# Person-following companion robot

**Who and why**
- Day centres want a small robot that keeps elderly visitors company: it follows one person, talks with them and keeps out of the way.
- Student teams run the trials and change the electronics between them.
- A solar panel that turns to the sun tops up the battery and shows visitors where the energy comes from.

**Volume**
- 10 a year.

**What it must do**
- Follow one chosen person, also when others cross between. That person may wear something of up to 25 g.
- Keep up with a walk of 1 m/s on a level floor, and climb a 1 in 12 ramp.
- Drive forwards and sideways, and turn on the spot.
- Notice obstacles ahead from 50 mm to 3 m, and close ones within 250 mm at both front corners.
- Hear and speak.
- Face the panel to the sun anywhere above 30 degrees of elevation, in every direction, with the wheels still.
- Run 1.5 hours on a charge.

**Limits**
- At most 320 mm long, 250 mm wide and 370 mm high, in any position of the panel.
- At most 3 kg.
- The base carries 40 N, counting all that is mounted on it. The panel's mount carries 0.1 kg beyond its own parts.

**Safety**
- One push on a stop button halts wheels and panel, even if the software hangs.
- The button withstands a push of 200 N.

**Must fit**
- Our 12.6 V, 2 A lithium charger with a 5.5 x 2.1 mm plug.
- A small wind generator that some teams will add: leave a free input.

**Environment and service**
- Indoors, dry, on smooth floors, near windows.
- Hand tools only. The battery comes out without opening the electronics, and all boards can be reached within minutes.

## Design

## What the brief asks of the wheels

The base carries 40 N. With motors, wheels and battery below that, I count on 6 kg all-up.

- Ramp: 6 × 9.81 / 12 = 4.9 N. Rolling drag at an assumed 5 % adds 2.9 N, so 7.8 N in all.
- With 80 mm mecanum wheels, which also drive sideways, each motor gives 7.8 / 4 × 0.04 = 0.078 N m.
- 1 m/s needs 239 rpm under load.

A 12 V gear motor with a 37 mm gearbox, geared for 375 rpm, is rated 0.096 N m and runs 281 rpm unloaded on the 9 V of an empty pack: π × 0.08 × 281 / 60 = 1.18 m/s. One geared for 300 rpm has a quarter more torque, but runs only 225 rpm there, or 0.94 m/s. On 11.1 V the motor taken would reach 347 rpm and 1.45 m/s, so the controller limits the robot to 1.1 m/s. Three lithium cells suit the given charger.

## Main choices

| Choice | Taken | Loses | Why |
|---|---|---|---|
| Wheel | 80 mm | 60 mm | 0.88 m/s with this motor at 9 V |
| | | 100 mm | at this wheelbase, 40 mm between the wheels for a 56 mm battery |
| Finding the person | worn radio tag, 16 g | camera | at 0.3 m height it sees legs, and loses them when others cross |
| Panel | pan and tilt | fixed level | half the light at 30 degrees of elevation |
| | | tilt only | the wheels would have to turn the robot |
| Cover | folded card | aluminium | shuts in the radio |
| | | printed nylon | a large print, and slow to alter between trials |

## Two plates round the motors

The motors lie back to back between two 2 mm plates. Each reaches 55.7 mm behind its mounting face, and the wheel's middle stands 33 mm in front. Two of these need 177.4 mm, so the track is 180 mm, with 2.6 mm between the encoders. Over the rollers' ends the robot is 218 mm wide.

Posts of 45 mm separate the plates, which leaves 2.5 mm above the gearboxes. Each wheel hangs on its gearbox: 15 N × 33 mm = 0.5 N m, or about 39 MPa in the motor bracket, where the shaft's hole and two screw holes leave 18.9 mm of its width. A tab on the bracket stands in a slot of the upper plate, so both plates hold the wheel upright.

The wheelbase of 140 mm leaves 60 mm between the wheels. The 56 mm wide battery slides out there once its strap's two screws are undone from below.

## Cover, console and head stand separately

Card shouldn't carry a moving head. Four brass columns, 98 mm high, rise from the upper plate through loose holes in the carton and carry a hat-shaped deck. The pan servo hangs in the deck, 5.8 mm above the card. Card burns, so the cover is of a flame-retardant kind, at a higher price.

The deck's flanges run out past the carton, within the wheels' width, and end in two handles. At 6 kg each takes 30 N, which loads the 12 mm of sheet beside its hand hole with 30 N × 18 mm / 8 mm³ = 68 MPa.

The stop button faces up on a console behind the carton, its crown 151 mm above the floor. It stands 33 mm behind the rear axle. With the weight midway between the axles, a push above 22 N × 70 / 33 = 47 N rocks the robot back, onto two skids under the rear posts, 53 mm behind the axle. They hang 8 mm above the floor, of which the foot of the ramp takes 59 / 12 = 5 mm. The console also holds the main switch, two fuses and the charging socket.

## Reaching the whole sky with 180 degrees of pan

A standard servo pans 90 degrees each way. Tilting 90 degrees forward covers the front half of the sky. Tilting 65 degrees back covers the rear half down to 25 degrees of elevation. A pin stops the head there, before the sun sensor meets the deck.

| Axis | Needed | Available |
|---|---|---|
| Wheel | 0.078 N m | 0.096 rated, 0.31 peak |
| Tilt | 0.19 kg × 9.81 × 0.06 m = 0.11 N m | 0.33 steady, 1 peak |
| Pan, on the ramp | about 0.02 N m | 0.33 steady, 1 peak |

The tilt servo drives one leg of a U-bracket. The other leg rides on a flanged bearing that floats along a shoulder screw and takes up the bends' tolerance.

## Materials and processes at ten a year

Ten a year pays for no tooling, so the shaped pieces are laser-cut or printed.

| Pieces | Material | Process | What it asks |
|---|---|---|---|
| Plates, brackets, strap, console, deck, servo holder | aluminium 5052-H32, 2 mm | laser, bend (all but the plates), anodise | 2 mm inside radius, screw holes clear of bends |
| U-bracket | same | as above, bearing seat reamed after bending | seat in line with the horn's holes |
| Panel plate | plywood, 3 mm | laser | flat |
| Carton, doubler, flap | flame-retardant card, 3 mm | laser, fold | round folds, spacers under screws |
| Aerial mast, microphone seat, sun shade, skids | PA12 | powder printing | 0.3 to 0.4 mm play on pegs |
| Boards | FR4 | etched and soldered | keyed sockets |

Wheels, couplings, motors, servos, ranger, infrared modules, radio, battery and posts are bought.

## Sensing and talking

An ultrasonic ranger between the plates covers 20 mm to 4 m ahead. Two infrared modules near the front corners switch at up to 300 mm. The tag's radio uses a twin aerial with patches 23 mm apart, half a wavelength at 6.5 GHz. It stands on a nylon mast and looks forward through the card. A microphone at the front and a loudspeaker on the carton's side do the talking.

## Power and the stop

Four stalled motors draw 4 × 2 = 8 A, and two stalled servos 2 × 2 × 6 / 11.1 = 2.2 A more. The 16 A relay carries that. All six at once slightly exceed the 10 A fuse, which bears it for the moment that it lasts. The stop button has two contacts. One drops the relay, which takes motors and servos off the battery and lays the motor rail on brake resistors. The other gates the motor bridges into braking and switches the servos' supply off. Neither needs software.

## Cables

Motor cables rise through two rubber grommets. The head's leads pass the carton's top or front with slack for every pose, and ties on two columns keep their pull off the boards. The servo leads unplug just behind the flap.

## Assembly and service

1. Motors on brackets, brackets on the lower plate, battery under its strap.
2. Upper plate with posts and front sensors, lowered over the tabs, then the skids under the rear posts.
3. Console and boards. The boards' leads are plugged in while the bay is open.
4. Carton over the columns, then the deck with its servo, then the head.
5. Wheels, flap and tape.

To reach the boards, lift the flap, unplug the leads of head and loudspeaker, push the generator's lead in, undo the deck's four screws and the carton's two, and lift both off.

## Check against the brief

The model that follows lacks five changes asked for here: the wheels' brakes, the tilt axis's friction, more infrared modules at the front corners, the sides and the rear, a guard for the infrared lamps, and electronics that sleep between the panel's turns. It mustn't be released without them.

| Target | Verdict |
|---|---|
| 320 × 250 × 370 mm | to be checked with the changes, which may add 37 mm to the length and 32 mm to the width: without them 283 × 218 mm, from the infrared lamps to the rear edge; 304 mm high with the panel level, 330 mm at the worst tilt |
| 3 kg | to be weighed with the changes: 2.28 kg without them, and possibly 0.3 kg more, which leaves them 0.42 kg |
| 1 m/s | met on 11.1 V, where the motors could reach 1.32 m/s, but not shown at the end of a charge: the level floor's drag asks 2.9 / 4 × 0.04 = 0.029 N m of each motor, whose peak at 9 V is 0.31 × 9 / 11.1 = 0.25 N m. That leaves 281 × (1 - 0.029 / 0.25) = 248 rpm, or 1.04 m/s, on an assumed drag. It is to be measured at 6 kg: above about 6.4 % of the weight, the controller must call for the charger before the pack is down to 9 V |
| Ramp | met on torque: 0.078 of 0.096 N m. To be tested with the brakes' weight |
| Sideways, turning | met by the wheels' X arrangement |
| 1.5 h | to be tested with the brakes: 11.1 × 3.5 / 16 W = 2.4 h from a full pack without them, of which the charging diode's 0.3 V costs about a tenth. Over 1.5 h that leaves 7 W for four brakes, where 2.6 Ah cells of the same size would leave 1 W |
| Sun above 30 degrees | met: 25 degrees at the worst side |
| 40 N on the base | to be tested |
| 0.1 kg on the panel's mount | met on the tilt servo's torque: 0.11 of 0.33 N m, or 0.28 with friction set half above the head's moment, so that it still holds when worn; the pan servo's bearing is to be tested |
| Following, hearing, speaking | to be tested; the worn tag has 16 of the 25 g allowed |
| Obstacles, 50 mm to 3 m | to be tested: the ranger is rated for it, but looks ahead from the middle only |
| Front corners, 250 mm | missed close by: the modules sit 66 mm off the centreline, the wheels reach 109 mm, and a usual beam of 35 degrees gets that far out only from 43 / tan 17.5° = 136 mm on. Each corner needs another module, turned outward, and then a test |
| Stop without software | missed on a ramp, where 4.9 N pulls against 2.9 N of drag, else to be tested: two separate channels cut the drive, but no brake holds the wheels on a ramp or the head against its weight. All four wheels need brakes that spring shut without current, and the tilt axis enough friction to hold the head; the brakes' room, weight and current are to be worked out |
| 200 N on the button | to be tested: above 47 N the robot rocks back onto its skids |
| Charger, generator input | met: the socket is 5.5 × 2.1 mm, its 2.5 A fuse carries the charger's 2 A and the solar charger's 0.2 A, and a free plug at the carton's side takes a generator of 5 V; the diode behind the charging socket leaves the pack a little short of full |
| Service | battery met; hand tools met, as hexagon keys and a cross-head screwdriver free battery and boards; time to reach the boards to be tested |

Weak spots that must change or be tested:

- Nothing senses obstacles beside or behind the robot. Both sides and the rear need infrared modules too. Their number and places, their leads and their sockets on the controller board are to be worked out. Sideways and backwards the controller keeps to 0.3 m/s: with an assumed 0.2 s to react and 1 m/s² of braking, the robot stops in 0.06 + 0.045 = 0.1 m, within their 300 mm.
- The pan servo's own bearing carries the head, so the robot mustn't be lifted by its panel. The head needs a pull test with the robot's weight.
- The panel gives 1 W, but the ESP32 and the radio alone take 5 V × 0.4 A = 2 W. So it tops up the battery only while the robot is switched off and the panel stands still, and a full charge, 39 Wh, would take at least 39 hours of full sun. To gain anything while it follows the sun, the electronics must sleep between turns; how, and at what current, is to be worked out.
- The infrared modules' lamps stand 20 mm ahead of the chassis and take the first knock, which can blind a corner. They need a guard.

Weak spots I accept:

- There is no suspension, so an uneven floor can unload a wheel and spoil the sideways drive.
- Card can't be wiped wet.

design.py (build123d, millimetres) builds the pieces and their assembly, and ends with product, the parts list, where each made piece names the folder of its shop programs. Its other words: bodies: what moves as one, the first standing still; joins: how the copies of a body hold; joints: a tree, each at 0 in the pose drawn; stops: copies that meet at the end of a range; rolls: how it runs on the floor; cables: drawn only; order: each copy with the way it comes from, and how far; show: about six seconds of the product at work; along: threaded on before the wire is fixed; beside: lies by the product; carries: the load of its use; yearly: how many are made in a year; spec: the ratings, loads, sizes and flows of such a product; drives: what moves each axis; tools: tool points with their payload. Part 1 of 3:

FILE: design.py
"""Mecanum-wheel person-following robot: two chassis plates, a carton over the electronics, and a sun-tracking head on two servos.
The front is toward -y; left and right are as seen from the front."""
import math

from build123d import *


# ---- Sheet metal and fasteners
SHEET = 2
BEND_R = 2
BEND = BEND_R + SHEET  # from a bend's outside corner to where the flat begins
CORNER_R = 3
M2_CLEAR, M3_CLOSE, M3_CLEAR, M4_CLEAR = 2.4, 3.2, 3.4, 4.5
M3_WASHER_T = 0.5
CLINCH_HOLE = 4.2  # self-clinching M3 nuts and standoffs
POST_AF = 4.7
POST_THREAD = 8
SPACER_D, SPACER_L = 6, 3  # under the infrared modules and the deck's posts, and where a screw passes card
PRINT_PLAY, PEG_D = 0.3, 3
PILOT_22, PILOT_29 = 1.7, 2.3  # for tapping screws in nylon
PCB = 1.6

# ---- Mecanum wheels and their couplings, as sold for 6 mm shafts
WHEEL_D = 80
WHEEL_W = 36
TRACK = 180
WHEELBASE = 140
AXLE_Z = WHEEL_D / 2
ROLLERS = 9
ROLLER_ANGLE = 45
ROLLER_D = 16
ROLLER_CIRCLE = WHEEL_D / 2 - ROLLER_D / 2  # radius on which the rollers' middles lie
TYRE_L = 33
TYRE_END_D = 12.2  # with ROLLER_D, the barrel whose outline fills the wheel's circle
CORE_D, CORE_L, CORE_BORE, CORE_CHAMFER = 10, 38, 3.1, 0.3
CORE_WAIST_D, CORE_WAIST_L = 8, 28  # keys the tyre
RIVET_D, RIVET_HEAD_D, RIVET_HEAD_H = 3, 5.5, 0.9  # the roller's axle
RIVET_TAIL_D, RIVET_ROLL_D, RIVET_BORE = 2.2, 4, 1.4  # the shoulder takes the clinch, so the lugs can't pinch the roller
ROLLER_PLAY = 0.4  # at each end
LUG_T, LUG_R, LUG_L, LUG_ROOT = 3.7, 3.4, 22, 4.5
RIVET_GRIP = CORE_L + 2 * (ROLLER_PLAY + LUG_T)
DRUM_D, DRUM_WALL = 46, 2.5
RIM_D, RIM_T = 53, 3
WEB_T = 3
HUB_SCREWS, HUB_SCREW_CIRCLE, HUB_BOSS_D, HUB_BOSS_H = 3, 29, 7, 9
SPIGOT_D, SPIGOT_H, HUB_PLAY = 12, 1.5, 0.1
SOCKET_D, SOCKET_L = 19, 8
COUPLING_AF, COUPLING_L = 12, 18  # the usual 12 mm wheel hexagon
COUPLING_BORE_L, SET_SCREW_AT, SET_SCREW_L = 10, 4.5, 4
WHEEL_WASHER_T = 1

# ---- Gear motor of the JGB37-520 kind: 37 mm spur gearbox, short can, Hall encoder
GEARBOX_D, GEARBOX_L = 37, 22
CAN_D, CAN_L = 33, 22.7
ENCODER_L = 11
SHAFT_OFF = 7  # the shaft stands below the gearbox's middle
SHAFT_D, SHAFT_FLAT, SHAFT_L, SHAFT_FLAT_L = 6, 5.5, 21, 12
MOTOR_BOSS_D, MOTOR_BOSS_H = 12, 6
MOTOR_RING, MOTOR_THREAD = 31, 4
MOTOR_FACE_X = 57
ENCODER_PLUG_W, ENCODER_PLUG_AT = 15, 11
MOTOR_THREADS = [(MOTOR_RING / 2 * math.cos(math.radians(a)), MOTOR_RING / 2 * math.sin(math.radians(a))) for a in (30, 150, 210, 330, 90, 270)]
MOTOR_HOLES = MOTOR_THREADS[:4]  # those that the bracket uses
BRACKET_W, BRACKET_FOOT = 38, 20
BRACKET_SCREW_X, BRACKET_SCREW_Y = 48, 12
TAB_W, TAB_SLOT_L, TAB_PLAY = 8, 12, 0.25  # each bracket's top stands in a slot of the upper plate, so both plates take the wheel's overhang

# ---- Chassis
LOWER_Z = 21
LOWER_TOP = LOWER_Z + SHEET
CHASSIS_POST_L = 45
UPPER_Z = LOWER_TOP + CHASSIS_POST_L
UPPER_TOP = UPPER_Z + SHEET
FRONT_Y, NOSE_Y = -127, -133
REAR_Y = 130  # the fuses' caps stay inside the plates
WING_X, WING_Y, WING_TIP_Y, WING_CORNER_X = 89, -110, -117, 76
LOWER_HALF, UPPER_HALF = MOTOR_FACE_X + SHEET, 66
WAIST_Y = 45  # the lower plate widens between the motors
STEP_Y = 27  # the upper plate's steps between the wheels
NOSE_HOLE_D, NOSE_HOLE_X, NOSE_HOLE_Y = 4, 7.5, -127
NOSE_SLOT_X, NOSE_SLOT_Y, NOSE_SLOT_L, NOSE_SLOT_W = 36, -118, 44, 3
CHASSIS_POSTS = [(s * x, y) for x, y in ((74, -120), (60, -40), (52, 123)) for s in (-1, 1)]
SKIDS = CHASSIS_POSTS[-2:]  # under the rear posts, they catch the robot when a push on the stop button rocks it back
SKID_D, SKID_BORE, SKID_FLOOR, SKID_CLEAR = 12, 6.5, 4, 8  # the foot of a 1 in 12 ramp takes 5 mm of the clearance
GROMMET_HOLE, GROMMET_BORE, GROMMET_D, GROMMET_LIP, GROMMET_Y = 20, 15, 25, 2, 46  # the motors' plugs pass the bore

# ---- Battery: with its strap off, it slides out sideways between the wheels
PACK_W, PACK_L, PACK_H, PACK_X = 56, 70, 19, -10
PAD_T, PAD_SQUEEZE = 6, 2
PACK_Z = LOWER_TOP + PAD_T - PAD_SQUEEZE
PACK_PLAY = 0.5  # to each guide
GUIDE_D, GUIDE_L, GUIDE_X = 6, 15, 22  # nylon, so that no metal can chafe the cells' sleeve
GUIDES = [(PACK_X + x * GUIDE_X, y * ((PACK_W + GUIDE_D) / 2 + PACK_PLAY)) for x in (-1, 1) for y in (-1, 1)]
STRAP_W, STRAP_L, STRAP_SCREW_X = 14, 108, 48
LINER_W, LINER_T = 18, 2  # rubber between the pack and the strap's top, legs and edges
STRAP_SPAN = PACK_L + 2 * (LINER_T + PACK_PLAY)
STRAP_ROOM = PACK_Z + PACK_H + LINER_T - LOWER_TOP
PACK_LEAD_Y, PACK_PLUG_AT, PACK_PLUG = 11, (46, 19, 37), (10.2, 5.2, 18)  # XT30, mated

# ---- Ultrasonic ranger (HC-SR04)
RANGER_Z = 47
RANGER_L, RANGER_W = 45, 20
RANGER_CAN_D, RANGER_CAN_H, RANGER_PITCH, RANGER_CAN_HOLE = 16, 12, 26, 16.5
RANGER_HOLE_X, RANGER_HOLE_UP = 20.5, 8
RANGER_SPACER = 6
RANGER_PINS_DOWN = 8  # an angled header has no room over the lower plate: a JST XH socket is soldered on the back in its place
RANGER_MESH_DEEP = 4
CRYSTAL_L, CRYSTAL_W, CRYSTAL_UP = 10, 3.6, 8
FACE_W, FACE_H, FACE_CHAMFER, FACE_FLANGE = 56, 38, 9, 25
WINDOW_W, WINDOW_BACK, WINDOW_DOWN, STRUT_X, STRUT_W = 49, 11, 7, 13, 3
FACE_SCREW_X, FACE_SCREW_Y = 12, -115

# ---- Infrared modules
IR_X, IR_Y = 66, -120
IR_L, IR_W, IR_TAIL = 31, 14, 7
IR_POST_L = 25
IR_LED_D, IR_LED_L, IR_LED_X = 5, 8.6, 3.5
IR_PLUG_END = 13

# ---- Boards: middle, size, screw holes and sockets (ways, x, y, turn)
STANDOFF_L = 8
BOARD_Z = UPPER_Z + STANDOFF_L
BOARD_TOP = BOARD_Z + PCB
BOARD_R = 2
CONTROL_AT, CONTROL_SIZE = (-40, -83), (40, 72)
CONTROL_HOLES = [(x, y) for x in (-16, 16) for y in (-32, 32)]
CONTROL_SOCKETS = {"link": (30, -10, -22, 0), "left infrared": (3, -13, 12, 0), "right infrared": (3, -2.5, 12, 0), "ranger": (4, 11, 12, 0), "sun": (6, -9, 22, 0), "voice": (4, 10, 22, 0)}
VOICE_AT, VOICE_SIZE = (19, -86), (54, 64)
VOICE_HOLES = [(-23, 2), (-23, 24), (23, 28)]
VOICE_SOCKETS = {"control": (4, -11, 27, 0), "microphone": (6, 9, 27, 0), "speaker": (2, 22, 19, 0)}
DRIVE_AT, DRIVE_SIZE = (-10, 0), (78, 72)
DRIVE_HOLES = [(x, y) for x in (-35, 35) for y in (-32, 32)]
DRIVE_SOCKETS = {"front left": (6, -2, -32, 0), "front right": (6, 22, -32, 0), "rear left": (6, -2, 32, 0), "rear right": (6, 22, 32, 0),
                 "link": (30, -21, -29, 0), "battery": (2, -22, 30, 0), "stop": (4, -35, 20, 90), "pan": (3, 35, 6, 90), "tilt": (3, 35, -6, 90)}
RELAY_AT, RELAY_SIZE = (-20, 10), (12.7, 29, 15.7)  # on the drive board
PH_PITCH, PH_H = 2, 8  # JST PH, with its plug in
VH_PITCH, VH_H, VH_HOLE, VH_ROW = 3.96, 16, 1.7, 0.55  # JST VH
HEADER_PITCH, HEADER_H = 2.54, 2.5
XH_PITCH, XH_H = 2.5, 9.8  # JST XH
LINK_SIZE = (17.4, 5.1, 7)  # JST SHD, 2 x 15
ESP_AT, ESP_L, ESP_W, ESP_PINS, ESP_ROWS = (1, -17.5), 51.5, 28.3, 15, 25.4  # ESP32 DevKit, 30 pins
RADIO_AT, RADIO_L, RADIO_W, RADIO_PINS, RADIO_ROW = (5, 6), 42, 14, 14, -5
COAX_X, COAX_Y, COAX_H = (11, 16), 3, 2.5  # the radio's two U.FL sockets
# The radio's twin aerial stands upright behind the flap, clear of all metal, and looks forward through the card
AERIAL_AT, AERIAL_W, AERIAL_H, AERIAL_HOLE_Y = (34, -49, 133), 50, 26, 9
PATCH, PATCH_PITCH = 12, 23  # half a wavelength apart at 6.5 GHz
MAST_W, MAST_FOOT, MAST_FOOT_H, MAST_PEG_X = 8, 22, 4, 8
MAST_AT = (AERIAL_AT[0], AERIAL_AT[1] + MAST_W / 2)
TAG_AT, TAG_SIZE = (0, 152), (48, 30, 12)  # worn by the person who is followed; it lies behind the robot
CHARGER_AT, CHARGER_SIZE, CHARGER_HOLE_Y = (52, 12), (22, 44), 8
MIC_AT, MIC_D, MIC_T, MIC_LEAN = (51.5, -122, 79), 14, 1, 35
MIC_CHIP, MIC_PORT, MIC_ROWS = (3.8, 4.7, 1), 1, 7.6  # bottom port: the chip is on the back, and hears through the board
SEAT_W, SEAT_L, SEAT_BACK, SEAT_SCREW_Y, SEAT_PEG_Y = 5.6, 12, 12, 2.5, 9  # it fits between the two rows of wires

# ---- Switch panel: a console behind the carton. The stop button faces up, a palm's width clear of deck and head, so the floor takes the push
SWITCH_PANEL_FRONT, SWITCH_PANEL_Y, SWITCH_PANEL_W, SWITCH_PANEL_H, SWITCH_PANEL_FOOT = 87, 120, 96, 54, 16
SWITCH_RELIEF, SWITCH_GAP = 1, 0.5  # at the corners, and under the rear wall
SWITCH_SCREWS = [(x, y) for x in (-58, 58) for y in (93, 109)]
STOP_Y = 103
ROCKER_AT, FUSE_AT, CHARGE_FUSE_AT, JACK_AT = (-27, 26), (28, 37), (28, 18), (12, 9)  # in the rear wall: across, and above the upper plate
STOP_D, STOP_COLLAR_D, STOP_COLLAR_H, STOP_THREAD = 16, 20, 5, 9.5
STOP_HEAD_D, STOP_HEAD_H, STOP_RISE, STOP_STEM_D = 30, 14, 27, 13.1
STOP_BLOCK, STOP_TABS, STOP_TAB_L, STOP_DEEP = (8.8, 17.8), 13.3, 6, 34
ROCKER_RIM, ROCKER_CUT, ROCKER_BODY_L, ROCKER_DEEP, ROCKER_TABS, ROCKER_TIP = (31, 25, 2.2), (28.5, 22), 17, 26, 10, 8
FUSE_D, FUSE_DEEP = 12, 30
JACK_D, JACK_DEEP = 8, 13
DIODE_AT, DIODE_D, DIODE_L = (16, 97, 79), 6.5, 14
PANEL_PLAY = 0.2

# ---- Carton and flap
CARD = 3
CARTON_W, CARTON_TOP, CARTON_FRONT = 138, 168, -44
CARTON_TOP_REAR = 32
CARTON_REAR, CARTON_BACK_Z = 86, 122  # the back slopes down to the switch panel
DOUBLER_W, DOUBLER_L = 124, 24  # second ply under the front edge
FOOT_SCREWS, FOOT_HOLE, FOOT_WASHER_T = [(-80, -19), (80, -19)], 6.4, 0.8
POST_HOLE, POST_SLOT = 8, 13  # the deck's posts pass the card freely
CARTON_NOTCH = (92, 44)  # for the switch panel's wires
VENTS, VENT_PITCH, VENT_L, VENT_W, VENT_Y = 7, 12, 28, 4, 68
SERVO_LEAD_AT, SERVO_LEAD_HOLE, SUN_LEAD_AT, SUN_LEAD_HOLE = (2, -6), 14, (2, 46), 17  # each passes its plugs
AUX_AT, AUX_HOLE, AUX_OUT, AUX_PLUG_L = (-24, 102), 8, 23, 7
FLAP_L, FLAP_SLOPE, FLAP_Z = 65, 50, 157
EAR_L = 48  # the sides run forward under the flap
TAPE_W, TAPE_T, TAPE_X, TAPE_TOP, TAPE_DOWN = 19, 0.3, 57.5, 11, 20
EDGE_TAPE_L = 47
SPEAKER_SIZE, SPEAKER_AT = (22, 50, 10), (11, 105)
SOLAR_PLUG_AT = (-31, -49, 164)
BOW_R, BOW_LOW, BOW_HIGH = 8.5, 173, 195  # the slack of the panel's lead lies in a bow straight behind its plug
INLINE_L = 9
SERVO_PLUGS_AT, SERVO_PLUG = [(-16, -35, 143), (-16, -35, 130)], (10.5, 4, 22)  # in-line, just behind the flap

# ---- Standard servo: 25-tooth spline, ear holes 49.5 x 10, round horn with four M3 on a 14 mm circle
SERVO_L, SERVO_W, SERVO_UP, SERVO_DOWN, SERVO_AX = 40.4, 20, 10, 26.7, 10.1
SERVO_EARS, SERVO_EAR_T, SERVO_HX, SERVO_HY, SERVO_HOLE = 54.5, 2.5, 49.5, 10, 4.4
SERVO_MID = SERVO_AX - SERVO_L / 2
SERVO_LEAD_Z = 4 - SERVO_DOWN
SERVO_PLAY = 0.5
EAR_FIT = 3.1  # the holder's holes for the ear screws, drilled in one jig with the idler's, and the bore of their washers
EAR_COLLAR_D, EAR_COLLAR_L = 4.3, 2  # each washer's collar fills its ear's hole, which sets the servo to 0.15 mm
COLLAR_D, COLLAR_H, SPLINE_D, SPLINE_H, SPLINE_TEETH = 13, 1.6, 5.9, 3.8, 25
SPLINE_TOP = SERVO_UP + COLLAR_H + SPLINE_H
HORN_D, HORN_T, HORN_HUB_D, HORN_FLOOR, HORN_CIRCLE = 20, 2.5, 9, 2, 14
CENTRE_HOLE = 5.9  # the spline screw's head pilots each bracket on its horn
HORN_TOP = SPLINE_TOP + HORN_FLOOR
HORN_HOLES = [(x * HORN_CIRCLE / 2 / math.sqrt(2), y * HORN_CIRCLE / 2 / math.sqrt(2)) for x in (-1, 1) for y in (-1, 1)]
EAR_HOLES = [(x * SERVO_HX / 2, y * SERVO_HY / 2) for x in (-1, 1) for y in (-1, 1)]

# ---- Deck
PAN_Y = 14
DECK_W, DECK_L, DECK_H, DECK_SPAN = 146, 92, 37, 73
DECK_TOP_L, DECK_LEG_L, DECK_CORNER_R, DECK_STEP = 44, 62, 6, 3
DECK_HOLE_X, DECK_HOLE_Y, DECK_HOLE_D = 54, 37, 5
HANDLE_END, HANDLE_L, HANDLE_X, HAND_HOLE = 108, 54, 85, (80, 26)  # from the robot's middle: the flanges run out past the carton, within the wheels' width
DECK_SCREWS = [(x, y) for x in (-45, 45) for y in (-26, 26)]  # countersunk flush, from above
DECK_SINK, DECK_HEAD_D, DECK_SCREW_L = 6, 5.6, 8  # DIN 965 M3
DECK_POSTS = [(SERVO_MID + x, PAN_Y + y) for x, y in DECK_SCREWS]
DECK_POST_L = CARTON_TOP - SPACER_L - UPPER_TOP - CHASSIS_POST_L  # stacked on a spacer and a chassis post
TIE_Z, TIE_L, TIE_W, TIE_T = 128, 14, 2.5, 1  # ties the leads that serve the head to two posts
PAN_SERVO_Z = CARTON_TOP + DECK_H - SHEET - SERVO_EAR_T

# ---- Head
PAN_POSE, TILT_POSE = 7, 0
PAN_RANGE = 90  # each way from straight ahead
TILT_FORWARD, TILT_BACK = 90, 65  # from level; the controller turns back just short of the stop, which catches an unpowered head above the deck
TILT_STOP_AT = 20  # along the U-bracket's leg
HOLDER_IDLER_X, HOLDER_EAR_X = -14, 18  # outer faces of its two walls
HOLDER_L, HOLDER_H, TILT_Z = 58, 26, 16
IDLER_WALL_W, IDLER_LIP_H = 20, 18
FORK_W, FORK_H, FORK_DEPTH = 56, 52, 25
FORK_X = HOLDER_EAR_X + HORN_TOP + SHEET - FORK_W / 2
FORK_SCREW_X = 16
IDLER_BORE, IDLER_D, IDLER_W, IDLER_FLANGE_D, IDLER_FLANGE_T, IDLER_RING_D = 4, 8, 3, 9.2, 0.6, 5  # MF84
IDLER_SEAT = 7.99  # reamed M7
SHOULDER_L, SHOULDER_THREAD, SHOULDER_HEAD_D, SHOULDER_HEAD_H = 6, 4, 6, 2  # the bearing floats along the shoulder, whatever gap the bends leave
IDLER_NUT_L = 4
FORK_SHIFT = 1.9  # the U-bracket comes down this far aside, and slides onto its pilot
PLY, PLATE_W, PLATE_L, PLATE_R = 3, 97, 76, 6
NOTCH_Y, NOTCH_W, NOTCH_DEEP = -18, 8, 8
PLATE_HOLE_X, PLATE_HOLE_Y, PLATE_HOLE_D = 30, 4, 4
SOLAR_W, SOLAR_L, SOLAR_T, SOLAR_CELLS = 98, 76, 2.5, 10
POTTING_W = 6.5  # holds the panel's leads, in the left notch
HOOK_T, HOOK_W, HOOK_L, HOOK_X = 2.5, 12, 66, 30  # the panel peels off, and bares the screws under it
SUN_D, SUN_Y = 46, 45
SUN_HOLES = [(-7, -16), (7, -16)]
SUN_SOCKET_Y, SUN_PLUG_SIZE = -3.5, (17.8, 6.7, 15)  # Molex SL, shrouded
SHADE_Y, SHADE_L, SHADE_H, SHADE_T, SHADE_BOSS_D, SHADE_PEG_Y = 10.5, 22, 18, 1.5, 5.5, 8
SUN_CELL_AT = 5.5  #: on aim each is a quarter shaded, so any error shows

UP = (Align.CENTER, Align.CENTER, Align.MIN)
DOWN = (Align.CENTER, Align.CENTER, Align.MAX)
SIDES = (-1, 1)


def shifted(at, points):
    return [(at[0] + x, at[1] + y) for x, y in points]


def both_sides(x, y):
    return [(-x, y), (x, y)]


BRACKET_SCREWS = [(sx * BRACKET_SCREW_X, sy * WHEELBASE / 2 + d) for sy in SIDES for sx in SIDES for d in (-BRACKET_SCREW_Y, BRACKET_SCREW_Y)]
STRAP_SCREWS = shifted((PACK_X, 0), both_sides(STRAP_SCREW_X, 0))
TILT_STOP = (Pos(0, SERVO_MID, TILT_Z) * Rot(-TILT_BACK, 0, 0) * Pos(0, (FORK_DEPTH + CLINCH_HOLE) / 2, TILT_STOP_AT)).position  # in the servo holder
CHARGER_HOLES = [(0, -CHARGER_HOLE_Y), (0, CHARGER_HOLE_Y)]
STANDOFFS = shifted(CONTROL_AT, CONTROL_HOLES) + shifted(VOICE_AT, VOICE_HOLES) + shifted(DRIVE_AT, DRIVE_HOLES) + shifted(CHARGER_AT, CHARGER_HOLES)


def bent_section(points, thickness=SHEET, radius=BEND_R):
    """Section of a strip whose middle line is bent at the given points."""
    with BuildSketch() as section:
        with BuildLine():
            FilletPolyline(*points, radius=radius + thickness / 2)
        trace(line_width=thickness)
    return section.sketch.clean()


# ================================================================ chassis

def make_lower_plate():
    side = [(WING_CORNER_X, FRONT_Y), (WING_X, WING_TIP_Y), (WING_X, WING_Y), (LOWER_HALF, WING_Y), (LOWER_HALF, -WAIST_Y - 7),
            (UPPER_HALF, -WAIST_Y), (UPPER_HALF, WAIST_Y), (LOWER_HALF, WAIST_Y + 7), (LOWER_HALF, REAR_Y)]
    with BuildPart() as plate:
        with BuildSketch() as outline:
            with BuildLine():
                Polyline(*side, *[(-x, y) for x, y in reversed(side)])
                ThreePointArc((-WING_CORNER_X, FRONT_Y), (0, NOSE_Y), (WING_CORNER_X, FRONT_Y))
            make_face()
            fillet(outline.vertices(), CORNER_R)
            with Locations(*both_sides(NOSE_SLOT_X, NOSE_SLOT_Y)):
                SlotOverall(NOSE_SLOT_L, NOSE_SLOT_W, mode=Mode.SUBTRACT)
        extrude(amount=SHEET)
        with Locations(*both_sides(NOSE_HOLE_X, NOSE_HOLE_Y)):
            Hole(NOSE_HOLE_D / 2)
        with Locations(*CHASSIS_POSTS, *GUIDES):
            Hole(M3_CLOSE / 2)
        with Locations(*BRACKET_SCREWS, *STRAP_SCREWS):
            Hole(M3_CLEAR / 2)
    return plate.part


def make_upper_plate():
    side = [(WING_CORNER_X, FRONT_Y), (WING_X, WING_TIP_Y), (WING_X, WING_Y), (UPPER_HALF, WING_Y), (UPPER_HALF, -STEP_Y),
            (WING_X, -STEP_Y), (WING_X, STEP_Y), (UPPER_HALF, STEP_Y), (UPPER_HALF, REAR_Y)]
    with BuildPart() as plate:
        with BuildSketch() as outline:
            Polygon(*side, *[(-x, y) for x, y in reversed(side)], align=None)
            fillet(outline.vertices(), CORNER_R)
            with GridLocations(2 * MOTOR_FACE_X + SHEET, WHEELBASE, 2, 2):
                SlotOverall(TAB_SLOT_L, SHEET + TAB_PLAY, rotation=90, mode=Mode.SUBTRACT)
        extrude(amount=SHEET)
        with Locations(*CHASSIS_POSTS, *DECK_POSTS, *both_sides(IR_X, IR_Y), MAST_AT):
            Hole(M3_CLOSE / 2)
        with Locations(*both_sides(FACE_SCREW_X, FACE_SCREW_Y), (MIC_AT[0], MIC_AT[1] + SEAT_PEG_Y), (MAST_AT[0] + MAST_PEG_X, MAST_AT[1])):
            Hole(M3_CLEAR / 2)
        with Locations((MIC_AT[0], MIC_AT[1] + SEAT_SCREW_Y)):
            Hole(M2_CLEAR / 2)
        with Locations(*STANDOFFS, *SWITCH_SCREWS, *FOOT_SCREWS):
            Hole(CLINCH_HOLE / 2)
        with Locations((0, -GROMMET_Y), (0, GROMMET_Y)):
            Hole(GROMMET_HOLE / 2)
    return plate.part


def make_skid():
    """Seats on z = 0; its screw's head lies sunk."""
    with BuildPart() as skid:
        Cylinder(SKID_D / 2, LOWER_Z - SKID_CLEAR, align=UP)
        fillet(skid.edges().group_by(Axis.Z)[-1], 1.5)
        Hole(M3_CLOSE / 2)
        with Locations((0, 0, SKID_FLOOR)):
            Cylinder(SKID_BORE / 2, LOWER_Z, align=UP, mode=Mode.SUBTRACT)
    return skid.part


def make_motor_bracket():
    """Stands on z = 0; the motor seats on x = 0, and the foot lies under it."""
    middle = AXLE_Z + SHAFT_OFF - LOWER_TOP
    with BuildPart() as bracket:
        extrude(Plane.XZ * bent_section([(-BRACKET_FOOT, SHEET / 2), (SHEET / 2, SHEET / 2), (SHEET / 2, middle + BRACKET_W / 2)]), BRACKET_W / 2, both=True)
        fillet(bracket.edges().filter_by(Axis.X).group_by(Axis.Z)[-1], BRACKET_W / 2 - 5)
        fillet(bracket.edges().filter_by(Axis.Z).group_by(Axis.X)[0], CORNER_R)
        with Locations((SHEET / 2, 0, UPPER_TOP - LOWER_TOP)):
            Box(SHEET, TAB_W, BRACKET_W / 2, align=DOWN)  # the tab
        chamfer(bracket.edges().filter_by(Axis.X).group_by(Axis.Z)[-1], 0.8)
        with BuildSketch(Plane.YZ):
            with Locations((0, middle - SHAFT_OFF)):
                Circle((MOTOR_BOSS_D + 0.3) / 2)
            with Locations(*shifted((0, middle), MOTOR_HOLES)):
                Circle(M3_CLEAR / 2)
        extrude(amount=SHEET, mode=Mode.SUBTRACT)
        with Locations(*[(BRACKET_SCREW_X - MOTOR_FACE_X, s * BRACKET_SCREW_Y) for s in SIDES]):
            Hole(CLINCH_HOLE / 2)
    return bracket.part


def make_battery_strap():
    top, leg = STRAP_ROOM + SHEET / 2, (STRAP_SPAN + SHEET) / 2
    side = [(leg, top), (leg, SHEET / 2), (STRAP_L / 2, SHEET / 2)]
    with BuildPart() as strap:
        extrude(Plane.XZ * bent_section([(-x, z) for x, z in reversed(side)] + side), STRAP_W / 2, both=True)
        ends = strap.edges().filter_by(Axis.Z).group_by(Axis.X)
        fillet(ends[0] + ends[-1], CORNER_R)
        with Locations(*both_sides(STRAP_SCREW_X, 0)):
            Hole(CLINCH_HOLE / 2)
    return strap.part


def make_ranger_bracket():
    """Hangs under z = 0, its face on y = 0."""
    cans = RANGER_Z - UPPER_Z
    with BuildPart() as bracket:
        extrude(Plane.YZ * bent_section([(FACE_FLANGE, -SHEET / 2), (SHEET / 2, -SHEET / 2), (SHEET / 2, -FACE_H)]), FACE_W / 2, both=True)
        chamfer(bracket.edges().filter_by(Axis.Y).group_by(Axis.Z)[0], FACE_CHAMFER)
        fillet(bracket.edges().filter_by(Axis.Y).filter_by_position(Axis.Z, -FACE_H, FACE_CHAMFER - FACE_H), CORNER_R)
        fillet(bracket.edges().filter_by(Axis.Z).group_by(Axis.Y)[-1], CORNER_R)
        with BuildSketch(Plane.XZ) as windows:  # three, through the bend; the lead takes the middle one
            Rectangle(WINDOW_W, 2 * WINDOW_DOWN)
            chamfer(windows.vertices().group_by(Axis.Y)[0], WINDOW_DOWN - BEND)
            with Locations(*both_sides(STRUT_X, 0)):
                Rectangle(STRUT_W, 2 * WINDOW_DOWN, mode=Mode.SUBTRACT)
        extrude(amount=-WINDOW_BACK, mode=Mode.SUBTRACT)
        with BuildSketch(Plane.XZ):
            with Locations(*both_sides(RANGER_PITCH / 2, cans)):
                Circle(RANGER_CAN_HOLE / 2)
            with Locations(*both_sides(RANGER_HOLE_X, cans + RANGER_HOLE_UP)):
                Circle(2.2 / 2)
            with Locations((0, cans + CRYSTAL_UP), (0, cans - CRYSTAL_UP)):
                SlotOverall(CRYSTAL_L, CRYSTAL_W)
        extrude(amount=-SHEET, mode=Mode.SUBTRACT)
        with Locations(*both_sides(FACE_SCREW_X, FACE_SCREW_Y - NOSE_Y)):
            Hole(CLINCH_HOLE / 2)
    return bracket.part


def make_switch_panel():
    """Stands on z = 0 on two legs; the stop button sits in its top, the rest in the wall that hangs from its rear edge."""
    leg, top, wall = (SWITCH_PANEL_W - SHEET) / 2, SWITCH_PANEL_H - SHEET / 2, SWITCH_PANEL_Y - SHEET / 2
    side = [(leg, top), (leg, SHEET / 2), (SWITCH_PANEL_W / 2 + SWITCH_PANEL_FOOT, SHEET / 2)]
    with BuildPart() as panel:
        hat = Plane.XZ.offset(-SWITCH_PANEL_FRONT) * bent_section([(-x, z) for x, z in reversed(side)] + side)
        extrude(hat, SWITCH_PANEL_Y - BEND - SWITCH_RELIEF - SWITCH_PANEL_FRONT, dir=(0, 1, 0))
        ends = panel.edges().filter_by(Axis.Z).group_by(Axis.X)
        fillet(ends[0] + ends[-1], CORNER_R)
        extrude(Plane.YZ * bent_section([(STOP_Y, top), (wall, top), (wall, SWITCH_GAP)]), SWITCH_PANEL_W / 2 - BEND - SWITCH_RELIEF, both=True)
        with BuildSketch(Plane.XZ.offset(-SWITCH_PANEL_Y)):
            for at, d in ((FUSE_AT, FUSE_D), (CHARGE_FUSE_AT, FUSE_D), (JACK_AT, JACK_D)):
                with Locations(at):
                    Circle((d + PANEL_PLAY) / 2)
            with Locations(ROCKER_AT):
                Rectangle(ROCKER_CUT[1], ROCKER_CUT[0] + PANEL_PLAY)
        extrude(amount=SHEET, mode=Mode.SUBTRACT)
        with Locations((0, STOP_Y)):
            Hole((STOP_D + PANEL_PLAY) / 2)
        with Locations(*SWITCH_SCREWS):
            Hole(M3_CLEAR / 2)
    return panel.part


def make_microphone_seat():
    """Stands on z = 0 under the microphone's middle; the board's back lies on two pads, and the chip hangs free between them."""
    height, lean = MIC_AT[2] - UPPER_TOP, math.radians(MIC_LEAN)
    low, high = [(s * SEAT_L / 2 * math.sin(lean), height + s * SEAT_L / 2 * math.cos(lean)) for s in SIDES]
    with BuildPart() as seat:
        with BuildSketch(Plane.YZ):
            Polygon((low[0], 0), (SEAT_BACK, 0), (SEAT_BACK, 3), (SEAT_BACK / 2, high[1]), high, low, align=None)
            with Locations((0, height)):
                Rectangle(2 * (MIC_CHIP[2] + PRINT_PLAY), MIC_CHIP[1] + 2 * PRINT_PLAY, rotation=-MIC_LEAN, mode=Mode.SUBTRACT)
        extrude(amount=SEAT_W / 2, both=True)
        with Locations((0, SEAT_PEG_Y)):
            Cylinder(PEG_D / 2, SHEET - 0.2, align=DOWN)
        chamfer(seat.edges().group_by(Axis.Z)[0], 0.3)
        with Locations((0, SEAT_SCREW_Y)):
            Cylinder(PILOT_22 / 2, 6, align=UP, mode=Mode.SUBTRACT)
    return seat.part


def make_aerial_mast():
    """Stands on z = 0; the aerial is screwed to its front."""
    middle = AERIAL_AT[2] - UPPER_TOP
    with BuildPart() as mast:
        with BuildSketch(Plane.XZ) as outline:
            Rectangle(MAST_FOOT, MAST_FOOT_H, align=(Align.CENTER, Align.MIN))
            Rectangle(MAST_W, middle + AERIAL_H / 2, align=(Align.CENTER, Align.MIN))
            fillet(outline.vertices().group_by(Axis.Y)[1].sort_by(Axis.X)[1:3], MAST_FOOT_H)
        extrude(amount=MAST_W / 2, both=True)
        with Locations((MAST_PEG_X, 0)):
            Cylinder(PEG_D / 2, SHEET - 0.2, align=DOWN)
        chamfer(mast.edges().group_by(Axis.Z)[0], 0.3)
        Cylinder(PILOT_29 / 2, 9, align=UP, mode=Mode.SUBTRACT)
        with BuildSketch(Plane.XZ):
            with Locations(*[(0, middle + s * AERIAL_HOLE_Y) for s in SIDES]):
                Circle(PILOT_22 / 2)
        extrude(amount=MAST_W / 2, both=True, mode=Mode.SUBTRACT)
    return mast.part


# ================================================================ wheels, bought complete

def roller_places(hand):
    """Each roller's middle in the wheel, z along its pin; hand 1 lies as a right-hand screw."""
    return [Rot(0, 0, 360 * k / ROLLERS) * Pos(ROLLER_CIRCLE, 0, 0) * Rot(-hand * ROLLER_ANGLE, 0, 0) for k in range(ROLLERS)]


def hub_half(hand, side):
    """The outer (side 1) or inner (side -1) half of a hub; the halves meet on z = 0."""
    with BuildPart() as half:
        for place in roller_places(hand):
            with BuildSketch(Plane(place * Pos(0, 0, side * (CORE_L / 2 + ROLLER_PLAY)))):
                Circle(LUG_R)
                root = sorted((0, hand * side * LUG_ROOT))
                Polygon((0, LUG_R), (-LUG_L, root[1]), (-LUG_L, root[0]), (0, -LUG_R), align=None)
                Circle((RIVET_D if side > 0 else RIVET_TAIL_D) / 2, mode=Mode.SUBTRACT)
            extrude(amount=side * LUG_T)
        Cylinder(DRUM_D / 2 - DRUM_WALL / 2, 2 * WHEEL_W, mode=Mode.SUBTRACT)
        with BuildSketch(Plane.XZ):
            inside = DRUM_D / 2 - DRUM_WALL
            section = [(M4_CLEAR / 2, 0), (DRUM_D / 2, 0), (DRUM_D / 2, WHEEL_W / 2 - RIM_T), (RIM_D / 2, WHEEL_W / 2 - RIM_T), (RIM_D / 2, WHEEL_W / 2),
                       (inside + 1, WHEEL_W / 2), (inside, WHEEL_W / 2 - 1), (inside, WEB_T + 1), (inside - 1, WEB_T), (M4_CLEAR / 2, WEB_T)]
            Polygon(*[(r, side * z) for r, z in section][::side], align=None)
        revolve()
        peg = (-HUB_SCREW_CIRCLE / 2, 0)
        if side > 0:
            Cylinder((SPIGOT_D + HUB_PLAY) / 2, SPIGOT_H, align=UP, mode=Mode.SUBTRACT)
            with Locations(peg):
                Hole((PEG_D + HUB_PLAY) / 2, 2 * WEB_T)
            with PolarLocations(HUB_SCREW_CIRCLE / 2, HUB_SCREWS):
                Hole(M3_CLOSE / 2, 2 * WEB_T)
        else:
            with BuildSketch():
                Circle(SPIGOT_D / 2)
                Circle(M4_CLEAR / 2, mode=Mode.SUBTRACT)
                with Locations(peg):
                    Circle(PEG_D / 2)
            extrude(amount=SPIGOT_H)
            chamfer(half.edges().group_by(Axis.Z)[-1], 0.4)
            with BuildSketch(Plane.XY.offset(-WEB_T)):
                Circle(SOCKET_D / 2)
                RegularPolygon((COUPLING_AF + HUB_PLAY) / 2, 6, major_radius=False, rotation=30, mode=Mode.SUBTRACT)
            extrude(amount=-SOCKET_L)
            with Locations((0, 0, -WEB_T - SOCKET_L)):
                Cone(COUPLING_AF / 2 + 1.6, COUPLING_AF / 2 - 0.4, 2, align=UP, mode=Mode.SUBTRACT)  # lead-in
            with PolarLocations(HUB_SCREW_CIRCLE / 2, HUB_SCREWS):
                Cylinder(HUB_BOSS_D / 2, HUB_BOSS_H, align=DOWN)
                Hole(PILOT_29 / 2, 2 * HUB_BOSS_H)
    return half.part


def make_left_hand_outer_hub():
    return hub_half(-1, 1)


def make_left_hand_inner_hub():
    return hub_half(-1, -1)


def make_right_hand_outer_hub():
    return hub_half(1, 1)


def make_right_hand_inner_hub():
    return hub_half(1, -1)


def make_roller_core():
    with BuildPart() as core:
        Cylinder(CORE_D / 2, CORE_L)
        Hole(CORE_BORE / 2)
        chamfer(core.edges().filter_by(GeomType.CIRCLE), CORE_CHAMFER)
        with BuildSketch(Plane.XZ):
            with Locations((CORE_D / 2, 0)):
                Rectangle(CORE_D - CORE_WAIST_D, CORE_WAIST_L)
        revolve(mode=Mode.SUBTRACT)
    return core.part


def make_roller_tyre():
    with BuildPart() as tyre:
        with BuildSketch(Plane.XZ):
            with BuildLine():
                ends = [(TYRE_END_D / 2, s * TYRE_L / 2) for s in SIDES]
                ThreePointArc(ends[0], (ROLLER_D / 2, 0), ends[1])
                Polyline(ends[1], (0, TYRE_L / 2), (0, -TYRE_L / 2), ends[0])
            make_face()
        revolve()
        add(make_roller_core(), mode=Mode.SUBTRACT)
        Hole(CORE_BORE)
    return tyre.part


def make_coupling():
    """The shaft enters at z = 0; the set screw stands on +x."""
    with BuildPart() as coupling:
        Cylinder(0.58 * COUPLING_AF, COUPLING_L, align=UP)
        chamfer(coupling.edges().filter_by(GeomType.CIRCLE), 1)
        with BuildSketch():
            RegularPolygon(COUPLING_AF / 2, 6, major_radius=False, rotation=30)
        extrude(amount=COUPLING_L, mode=Mode.INTERSECT)
        Hole(SHAFT_D / 2, COUPLING_BORE_L)
        Hole(2)  # M4 in the end
        with Locations(Location((0, 0, SET_SCREW_AT), (0, 90, 0))):
            Cylinder(2, COUPLING_AF, align=UP, mode=Mode.SUBTRACT)  # M4
    return coupling.part


# ================================================================ carton

def on_flap(down, out=0):
    """(y, z) of a point so far down the flap's underside, and so far out from it."""
    slope = math.radians(FLAP_SLOPE)
    return CARTON_FRONT - down * math.cos(slope) - out * math.sin(slope), FLAP_Z - down * math.sin(slope) + out * math.cos(slope)


def on_back(y):
    """Height of the middle of the carton's sloping back."""
    top = CARTON_TOP - CARD / 2
    return top + (CARTON_BACK_Z - top) * (y - CARTON_TOP_REAR) / (CARTON_REAR - CARD / 2 - CARTON_TOP_REAR)


def make_carton():
    """Stands on z = 0."""
    height, fold, wall = CARTON_TOP - UPPER_TOP, 2 * CARD, (CARTON_W - CARD) / 2  # the folds are rounded
    side = [(wall, height - CARD / 2), (wall, CARD / 2), (WING_X, CARD / 2)]
    ear_y, ear_z = on_flap(EAR_L)
    shoulder, knee = (CARTON_TOP_REAR, height - CARD / 2), (CARTON_REAR - CARD / 2, CARTON_BACK_Z - UPPER_TOP)
    with BuildPart() as carton:
        extrude(Plane.XZ * bent_section([(-x, z) for x, z in reversed(side)] + side, CARD, CARD), CARTON_REAR, both=True)
        with BuildSketch(Plane.YZ):
            Polygon((CARTON_FRONT, height), (CARTON_FRONT, FLAP_Z - UPPER_TOP), (ear_y, ear_z - UPPER_TOP), (CARTON_FRONT, ear_z - UPPER_TOP), (CARTON_FRONT, fold + CARD),
                    (-STEP_Y, fold + CARD), (-STEP_Y, 0), (STEP_Y, 0), (STEP_Y, fold + CARD), (CARTON_REAR, fold + CARD), (CARTON_REAR, knee[1]),
                    (shoulder[0] + fold, height - fold - 1), (shoulder[0] - fold, height - fold - 1), (shoulder[0] - fold, height), align=None)
        extrude(amount=WING_X, both=True, mode=Mode.INTERSECT)
        extrude(Plane.YZ * bent_section([(0, shoulder[1]), shoulder, knee, (knee[0], 1)], CARD, CARD), CARTON_W / 2 - fold, both=True)
        with BuildSketch(Plane.XZ.offset(-CARTON_REAR)):
            Rectangle(CARTON_NOTCH[0], 2 * CARTON_NOTCH[1])
        extrude(amount=CARD, mode=Mode.SUBTRACT)
        run, fall = knee[0] - shoulder[0], shoulder[1] - knee[1]

        def down_slope(x, y):
            return x, (y - shoulder[0]) * math.hypot(run, fall) / run

        with BuildSketch(Plane((0, *shoulder), x_dir=(1, 0, 0), z_dir=(0, fall, run))):
            with Locations(down_slope(0, VENT_Y)):
                with GridLocations(VENT_PITCH, 0, VENTS, 1):
                    SlotOverall(VENT_L, VENT_W, rotation=90)
            with Locations(*[down_slope(x, y) for x, y in DECK_POSTS if y > shoulder[0]]):
                SlotOverall(POST_SLOT, POST_HOLE, rotation=90)
            with Locations(down_slope(*SUN_LEAD_AT)):
                Circle(SUN_LEAD_HOLE / 2)
        extrude(amount=CARD, both=True, mode=Mode.SUBTRACT)
        with BuildSketch(Plane.YZ.offset(CARTON_W / 2)):
            with Locations((AUX_AT[0], AUX_AT[1] - UPPER_TOP)):
                Circle(AUX_HOLE / 2)
        extrude(amount=-CARD, mode=Mode.SUBTRACT)
        with Locations(*[(x, y) for x, y in DECK_POSTS if y < shoulder[0]]):
            Hole(POST_HOLE / 2)
        with Locations(*FOOT_SCREWS):
            Hole(FOOT_HOLE / 2)
        with Locations(SERVO_LEAD_AT):
            Hole(SERVO_LEAD_HOLE / 2)
    return carton.part


def make_flap():
    with BuildPart() as flap:
        with BuildSketch():
            with Locations((0, -FLAP_L / 2)):
                RectangleRounded(CARTON_W, FLAP_L, 1)
        extrude(amount=CARD)
    return flap.part


def make_edge_doubler():
    with BuildPart() as doubler:
        with BuildSketch():
            RectangleRounded(DOUBLER_W, DOUBLER_L, 1)
        extrude(amount=CARD)
    return doubler.part


def tape_run(path, width):
    """Tape that lies along a path in (y, z)."""
    with BuildPart() as tape:
        with BuildSketch(Plane.YZ):
            Polygon(*path, *shifted((-TAPE_T, TAPE_T), reversed(path)), align=None)
        extrude(amount=width / 2, both=True)
    return tape.part


def make_flap_tape():
    return tape_run([(CARTON_FRONT + TAPE_TOP, CARTON_TOP), (CARTON_FRONT, CARTON_TOP), on_flap(0, CARD), on_flap(TAPE_DOWN, CARD)], TAPE_W)


def make_edge_tape():
    return tape_run([(CARTON_FRONT + TAPE_TOP, CARTON_TOP), (CARTON_FRONT, CARTON_TOP), (CARTON_FRONT, CARTON_TOP - CARD)], EDGE_TAPE_L)


# ================================================================ deck and head

def make_deck():
    """Its flanges lie on z = 0; the pan servo hangs through the middle of its top."""
    leg = (DECK_SPAN - SHEET) / 2
    side = [(leg, DECK_H - SHEET / 2), (leg, SHEET / 2), (DECK_W / 2, SHEET / 2)]
    edge = [(DECK_L / 2, 0), (DECK_L / 2, SHEET), (DECK_LEG_L / 2, SHEET), (DECK_LEG_L / 2, BEND + 2), (DECK_TOP_L / 2, DECK_H - BEND - 2), (DECK_TOP_L / 2, DECK_H)]
    flange = DECK_SPAN / 2 + BEND_R + DECK_STEP
    with BuildPart() as deck:
        extrude(Plane.XZ * bent_section([(-x, z) for x, z in reversed(side)] + side), DECK_L / 2, both=True)
        with BuildSketch(Plane.YZ):
            Polygon(*edge, *[(-y, z) for y, z in reversed(edge)], align=None)
        extrude(amount=DECK_W / 2, both=True, mode=Mode.INTERSECT)
        with BuildSketch() as plan:
            Rectangle(DECK_W, DECK_LEG_L)
            with Locations(*both_sides((flange + DECK_W / 2) / 2, 0)):
                Rectangle(DECK_W / 2 - flange, DECK_L)
            corners = plan.vertices().group_by(Axis.Y)
            fillet(corners[0] + corners[-1], DECK_CORNER_R)
            fillet(plan.vertices().filter_by(lambda v: abs(v.Y) < DECK_LEG_L / 2 + 1 and abs(v.X) < flange + 1), SHEET)
        extrude(amount=DECK_H, mode=Mode.INTERSECT)
        with BuildSketch() as handles:
            with Locations(*[(s * (HANDLE_END - HANDLE_L / 2) - SERVO_MID, 0) for s in SIDES]):
                Rectangle(HANDLE_L, DECK_L)
            ends = handles.vertices().group_by(Axis.X)
            fillet(ends[0] + ends[-1], DECK_CORNER_R)
        extrude(amount=SHEET)
        with BuildSketch():
            with Locations(*[(s * HANDLE_X - SERVO_MID, 0) for s in SIDES]):
                SlotOverall(*HAND_HOLE, rotation=90)
        extrude(amount=SHEET, mode=Mode.SUBTRACT)
        Box(SERVO_L + SERVO_PLAY, SERVO_W + SERVO_PLAY, DECK_H, align=UP, mode=Mode.SUBTRACT)
        with Locations(*EAR_HOLES):
            Hole(M3_CLEAR / 2)
        with GridLocations(2 * DECK_HOLE_X, 2 * DECK_HOLE_Y, 2, 2):
            Hole(DECK_HOLE_D / 2)
        with Locations(*[(x, y, SHEET) for x, y in DECK_SCREWS]):
            CounterSinkHole(M3_CLEAR / 2, DECK_SINK / 2, counter_sink_angle=90)
    return deck.part


def make_servo_holder():
    """Lies on the pan horn at the origin: two tabs on +x for the tilt servo's ears, a wall on -x for the idler and the tilt stop."""
    idler, ears = HOLDER_IDLER_X + SHEET / 2, HOLDER_EAR_X - SHEET / 2
    with BuildPart() as holder:
        extrude(Plane.XZ * bent_section([(idler, HOLDER_H), (idler, SHEET / 2), (ears, SHEET / 2), (ears, HOLDER_H)]), HOLDER_L / 2, both=True)
        with Locations((HOLDER_EAR_X, 0, 0)):
            Box(2 * (BEND + 1), SERVO_L + SERVO_PLAY, HOLDER_H, align=UP, mode=Mode.SUBTRACT)
        with BuildSketch(Plane.YZ.offset(HOLDER_IDLER_X)):
            with Locations((0, IDLER_LIP_H)):
                Rectangle(HOLDER_L, HOLDER_H, align=(Align.CENTER, Align.MIN))
            with Locations((SERVO_MID, TILT_Z - 6)):
                SlotOverall(2 * (HOLDER_H - TILT_Z + 6) - 1, IDLER_WALL_W, rotation=90, mode=Mode.SUBTRACT)
        extrude(amount=SHEET, mode=Mode.SUBTRACT)
        fillet(holder.edges().filter_by(Axis.X).group_by(Axis.Z)[-1], 2)
        with BuildSketch(Plane.YZ.offset(HOLDER_IDLER_X)):
            with Locations((SERVO_MID, TILT_Z), (TILT_STOP.Y, TILT_STOP.Z)):
                Circle(CLINCH_HOLE / 2)
        extrude(amount=SHEET, mode=Mode.SUBTRACT)
        with BuildSketch(Plane.YZ.offset(HOLDER_EAR_X)):
            with Locations(*shifted((0, TILT_Z), EAR_HOLES)):
                Circle(EAR_FIT / 2)
        extrude(amount=-SHEET, mode=Mode.SUBTRACT)
        Hole(CENTRE_HOLE / 2)
        with Locations(*HORN_HOLES):
            Hole(M3_CLOSE / 2)
    return holder.part


def make_u_bracket():
    """The tilt axis is x: the horn on +x, the idler bearing on -x."""
    leg, top = (FORK_W - SHEET) / 2, FORK_H - SHEET / 2
    with BuildPart() as fork:
        extrude(Plane.XZ * bent_section([(-leg, -FORK_DEPTH / 2), (-leg, top), (leg, top), (leg, -FORK_DEPTH / 2)]), FORK_DEPTH / 2, both=True)
        with BuildSketch(Plane.YZ):
            Circle(FORK_DEPTH / 2)
            Rectangle(FORK_DEPTH, FORK_H, align=(Align.CENTER, Align.MIN))
            with Locations((0, 0.4 * FORK_H), (0, 0.7 * FORK_H)):
                Circle(M3_CLOSE / 2, mode=Mode.SUBTRACT)
        extrude(amount=FORK_W / 2, both=True, mode=Mode.INTERSECT)
        with BuildSketch(Plane.YZ):
            Circle(CENTRE_HOLE / 2)
            with Locations(*HORN_HOLES):
                Circle(M3_CLOSE / 2)
        extrude(amount=FORK_W / 2, mode=Mode.SUBTRACT)
        with BuildSketch(Plane.YZ):
            Circle(IDLER_SEAT / 2)
        extrude(amount=-FORK_W / 2, mode=Mode.SUBTRACT)
        Hole(CENTRE_HOLE / 2)
        with Locations(*both_sides(FORK_SCREW_X, 0)):
            Hole(CLINCH_HOLE / 2)
    return fork.part


def make_panel_plate():
    with BuildPart() as plate:
        with BuildSketch():
            RectangleRounded(PLATE_W, PLATE_L, PLATE_R)
            with Locations(*both_sides(PLATE_W / 2, NOTCH_Y)):
                RectangleRounded(2 * NOTCH_DEEP, NOTCH_W, 2, mode=Mode.SUBTRACT)
        extrude(amount=PLY)
        with Locations(*both_sides(FORK_SCREW_X, 0), *shifted((0, SUN_Y), SUN_HOLES)):
            Hole(M3_CLEAR / 2)
        with Locations(*both_sides(PLATE_HOLE_X, PLATE_HOLE_Y)):
            Hole(PLATE_HOLE_D / 2)
    return plate.part


def make_sun_shade():
    with BuildPart() as shade:
        with BuildSketch():
            SlotOverall(SHADE_L, SHADE_T)
            SlotOverall(SHADE_L, SHADE_T, rotation=90)
            Circle(SHADE_BOSS_D / 2)
            with Locations((0, SHADE_PEG_Y)):
                Circle(PEG_D / 2)
        extrude(amount=SHADE_H)
        with Locations((0, 0, SHADE_H)):
            Box(2 * SUN_CELL_AT, 2 * SUN_CELL_AT, SHADE_T, align=DOWN)  # the cap
        with Locations((0, SHADE_PEG_Y)):
            Cylinder((M2_CLEAR - PRINT_PLAY) / 2, PCB, align=DOWN)
        chamfer(shade.edges().group_by(Axis.Z)[0], 0.3)
        Cylinder(PILOT_22 / 2, 6.5, align=UP, mode=Mode.SUBTRACT)
    return shade.part


# ================================================================ boards

def bare_board(size, holes):
    with BuildPart() as board:
        with BuildSketch():
            RectangleRounded(*size, BOARD_R)
        extrude(amount=PCB)
        with Locations(*holes):
            Hole(M3_CLOSE / 2)
    return board.part


def make_controller_board():
    return bare_board(CONTROL_SIZE, CONTROL_HOLES)


def make_voice_board():
    return bare_board(VOICE_SIZE, VOICE_HOLES)


def make_drive_board():
    _, x, y, _ = DRIVE_SOCKETS["battery"]
    with BuildPart() as board:
        add(bare_board(DRIVE_SIZE, DRIVE_HOLES))
        with Locations(*shifted((x, y), both_sides(VH_PITCH / 2, VH_ROW))):
            Hole(VH_HOLE / 2)
    return board.part


def make_sun_sensor_board():
    with BuildPart() as board:
        Cylinder(SUN_D / 2, PCB, align=UP)
        with Locations(*SUN_HOLES):
            Hole(M3_CLOSE / 2)
        with Locations((0, SHADE_Y), (0, SHADE_Y + SHADE_PEG_Y)):
            Hole(M2_CLEAR / 2)
    return board.part


# ================================================================ bought units

def make_gear_motor():
    """Its front seats on z = 0, the shaft turns about z, and the gearbox's middle lies toward -y."""
    with BuildPart() as motor:
        with Locations((0, -SHAFT_OFF)):
            Cylinder(GEARBOX_D / 2, 3, align=DOWN)
            Cylinder(GEARBOX_D / 2 - 0.3, GEARBOX_L, align=DOWN)
            Cylinder(CAN_D / 2, GEARBOX_L + CAN_L, align=DOWN)
            with Locations(*MOTOR_THREADS):
                Hole(1.5, MOTOR_THREAD)
        fillet(motor.edges().group_by(Axis.Z)[0], 2)
        with Locations((0, -SHAFT_OFF, -GEARBOX_L - CAN_L)):
            Cylinder(5, 2, align=DOWN)  # rear bearing
        Cylinder(MOTOR_BOSS_D / 2, MOTOR_BOSS_H, align=UP)
        chamfer(motor.edges().group_by(Axis.Z)[-1], 0.5)
        Cylinder(SHAFT_D / 2 + 0.02, 2 * MOTOR_BOSS_H, mode=Mode.SUBTRACT)  # sintered bush
    return motor.part


def make_motor_encoder():
    with BuildPart() as encoder:
        with Locations((0, -SHAFT_OFF, -GEARBOX_L - CAN_L - 2)):
            Cylinder(CAN_D / 2 - 1, PCB, align=DOWN)
            Cylinder(7, ENCODER_L - 2, align=DOWN)  # magnet
            with Locations((0, -ENCODER_PLUG_AT)):
                Box(ENCODER_PLUG_W, 5, 8, align=DOWN)  # six-way plug
            with PolarLocations(10, 2, 45, 180):
                Box(1.5, 4, 6, align=DOWN)  # Hall sensors
    return encoder.part


def make_motor_shaft():
    """Its flat faces +x."""
    with BuildPart() as shaft:
        with Locations((0, 0, 0.1 - MOTOR_BOSS_H)):
            Cylinder(SHAFT_D / 2 - 0.01, SHAFT_L + MOTOR_BOSS_H - 0.1, align=UP)
        chamfer(shaft.edges().group_by(Axis.Z)[-1], 0.5)
        with Locations((SHAFT_FLAT, 0, SHAFT_L)):
            Box(SHAFT_D, SHAFT_D, SHAFT_FLAT_L, align=DOWN, mode=Mode.SUBTRACT)
    return shaft.part

def make_servo_case():
    """The ears' underside lies on z = 0, the output turns about z, and the lead leaves at +x."""
    with BuildPart() as case:
        with BuildSketch(Plane.XY.offset(-SERVO_DOWN)):
            with Locations((SERVO_MID, 0)):
                RectangleRounded(SERVO_L, SERVO_W, 1)
        extrude(amount=SERVO_DOWN + SERVO_UP)
        chamfer(case.edges().group_by(Axis.Z)[-1].sort_by(Axis.X)[0], 0.6)
        for z in (-2, 6 - SERVO_DOWN):  # seams between lid, middle and floor
            with BuildSketch(Plane.XY.offset(z)):
                with Locations((SERVO_MID, 0)):
                    Rectangle(SERVO_L + 1, SERVO_W + 1)
                    RectangleRounded(SERVO_L - 0.5, SERVO_W - 0.5, 0.8, mode=Mode.SUBTRACT)
            extrude(amount=0.25, mode=Mode.SUBTRACT)
        with Locations((SERVO_MID - SERVO_L / 2, 0, SERVO_UP)):
            Box(12, SERVO_W, 5, mode=Mode.SUBTRACT)  # the lid steps down over the motor
        with BuildSketch():
            with Locations((SERVO_MID, 0)):
                RectangleRounded(SERVO_EARS, SERVO_W, 1.6)
                with Locations(*EAR_HOLES):
                    Circle(SERVO_HOLE / 2, mode=Mode.SUBTRACT)
        extrude(amount=SERVO_EAR_T)
        with Locations((0, 0, SERVO_UP)):
            Cylinder(COLLAR_D / 2, COLLAR_H, align=UP)
            with Locations((-8, 0)):
                Cylinder(5, COLLAR_H, align=UP)
        with Locations((0, 0, SERVO_UP + COLLAR_H)):
            Hole(SPLINE_D / 2 + 0.03, 6)
        with Locations((SERVO_AX, 0, SERVO_LEAD_Z)):
            Box(2, 6, 3)  # the lead's grommet
    return case.part


def make_servo_output():
    with BuildPart() as output:
        with Locations((0, 0, SPLINE_TOP)):
            Cylinder(SPLINE_D / 2, SPLINE_H + 6, align=DOWN)
            with PolarLocations(SPLINE_D / 2, SPLINE_TEETH):
                Box(0.6, 0.3, SPLINE_H - 0.4, align=DOWN, mode=Mode.SUBTRACT)
            Hole(1.5, 5)
    return output.part


def make_servo_horn():
    with BuildPart() as horn:
        with Locations((0, 0, HORN_TOP)):
            Cylinder(HORN_D / 2, HORN_T, align=DOWN)
            Cylinder(HORN_HUB_D / 2, HORN_FLOOR + SPLINE_H - 0.5, align=DOWN)
        chamfer(horn.edges().group_by(Axis.Z)[-1], 0.3)
        Cylinder(SPLINE_D / 2, SPLINE_TOP, align=UP, mode=Mode.SUBTRACT)
        Hole(M3_CLOSE / 2, 2 * HORN_TOP)
        with Locations(*HORN_HOLES):
            Hole(1.5, 2 * HORN_TOP)
    return horn.part


def make_idler_outer_ring():
    """The flange's underside lies on z = 0."""
    with BuildPart() as ring:
        Cylinder(IDLER_D / 2, IDLER_W - IDLER_FLANGE_T, align=DOWN)
        chamfer(ring.edges().group_by(Axis.Z)[0], 0.3)
        Cylinder(IDLER_FLANGE_D / 2, IDLER_FLANGE_T, align=UP)
        Hole(IDLER_RING_D / 2 + 0.03)
        with Locations((0, 0, IDLER_FLANGE_T), (0, 0, IDLER_FLANGE_T - IDLER_W)):
            Cylinder(3.4, 0.6, mode=Mode.SUBTRACT)  # the shields lie sunk
    return ring.part


def make_sleeve(bore, outside, length):
    """Washers, spacers and rings, standing on z = 0."""
    with BuildPart() as sleeve:
        Cylinder(outside / 2, length, align=UP)
        Hole(bore / 2)
    return sleeve.part


def make_ranger_board():
    """The side with the cans lies on z = 0."""
    with BuildPart() as board:
        Box(RANGER_L, RANGER_W, PCB, align=DOWN)
        with Locations(*both_sides(RANGER_HOLE_X, RANGER_HOLE_UP)):
            Hole(1.1)
    return board.part


def make_ranger_cans():
    with BuildPart() as cans:
        with Locations(*both_sides(RANGER_PITCH / 2, 0)):
            Cylinder(RANGER_CAN_D / 2, RANGER_CAN_H, align=UP)
        fillet(cans.edges().group_by(Axis.Z)[-1], 0.6)
        with Locations(*[(s * RANGER_PITCH / 2, 0, RANGER_CAN_H) for s in SIDES]):
            Hole(RANGER_CAN_D / 2 - 1.7, RANGER_MESH_DEEP + 1)
        with BuildSketch():
            with Locations((0, CRYSTAL_UP)):
                SlotOverall(CRYSTAL_L, CRYSTAL_W)
        extrude(amount=3.5)
    return cans.part


def make_ranger_mesh():
    with BuildPart() as mesh:
        with Locations(*[(s * RANGER_PITCH / 2, 0, RANGER_CAN_H - RANGER_MESH_DEEP - 1) for s in SIDES]):
            Cylinder(RANGER_CAN_D / 2 - 1.7, 1, align=UP)
    return mesh.part
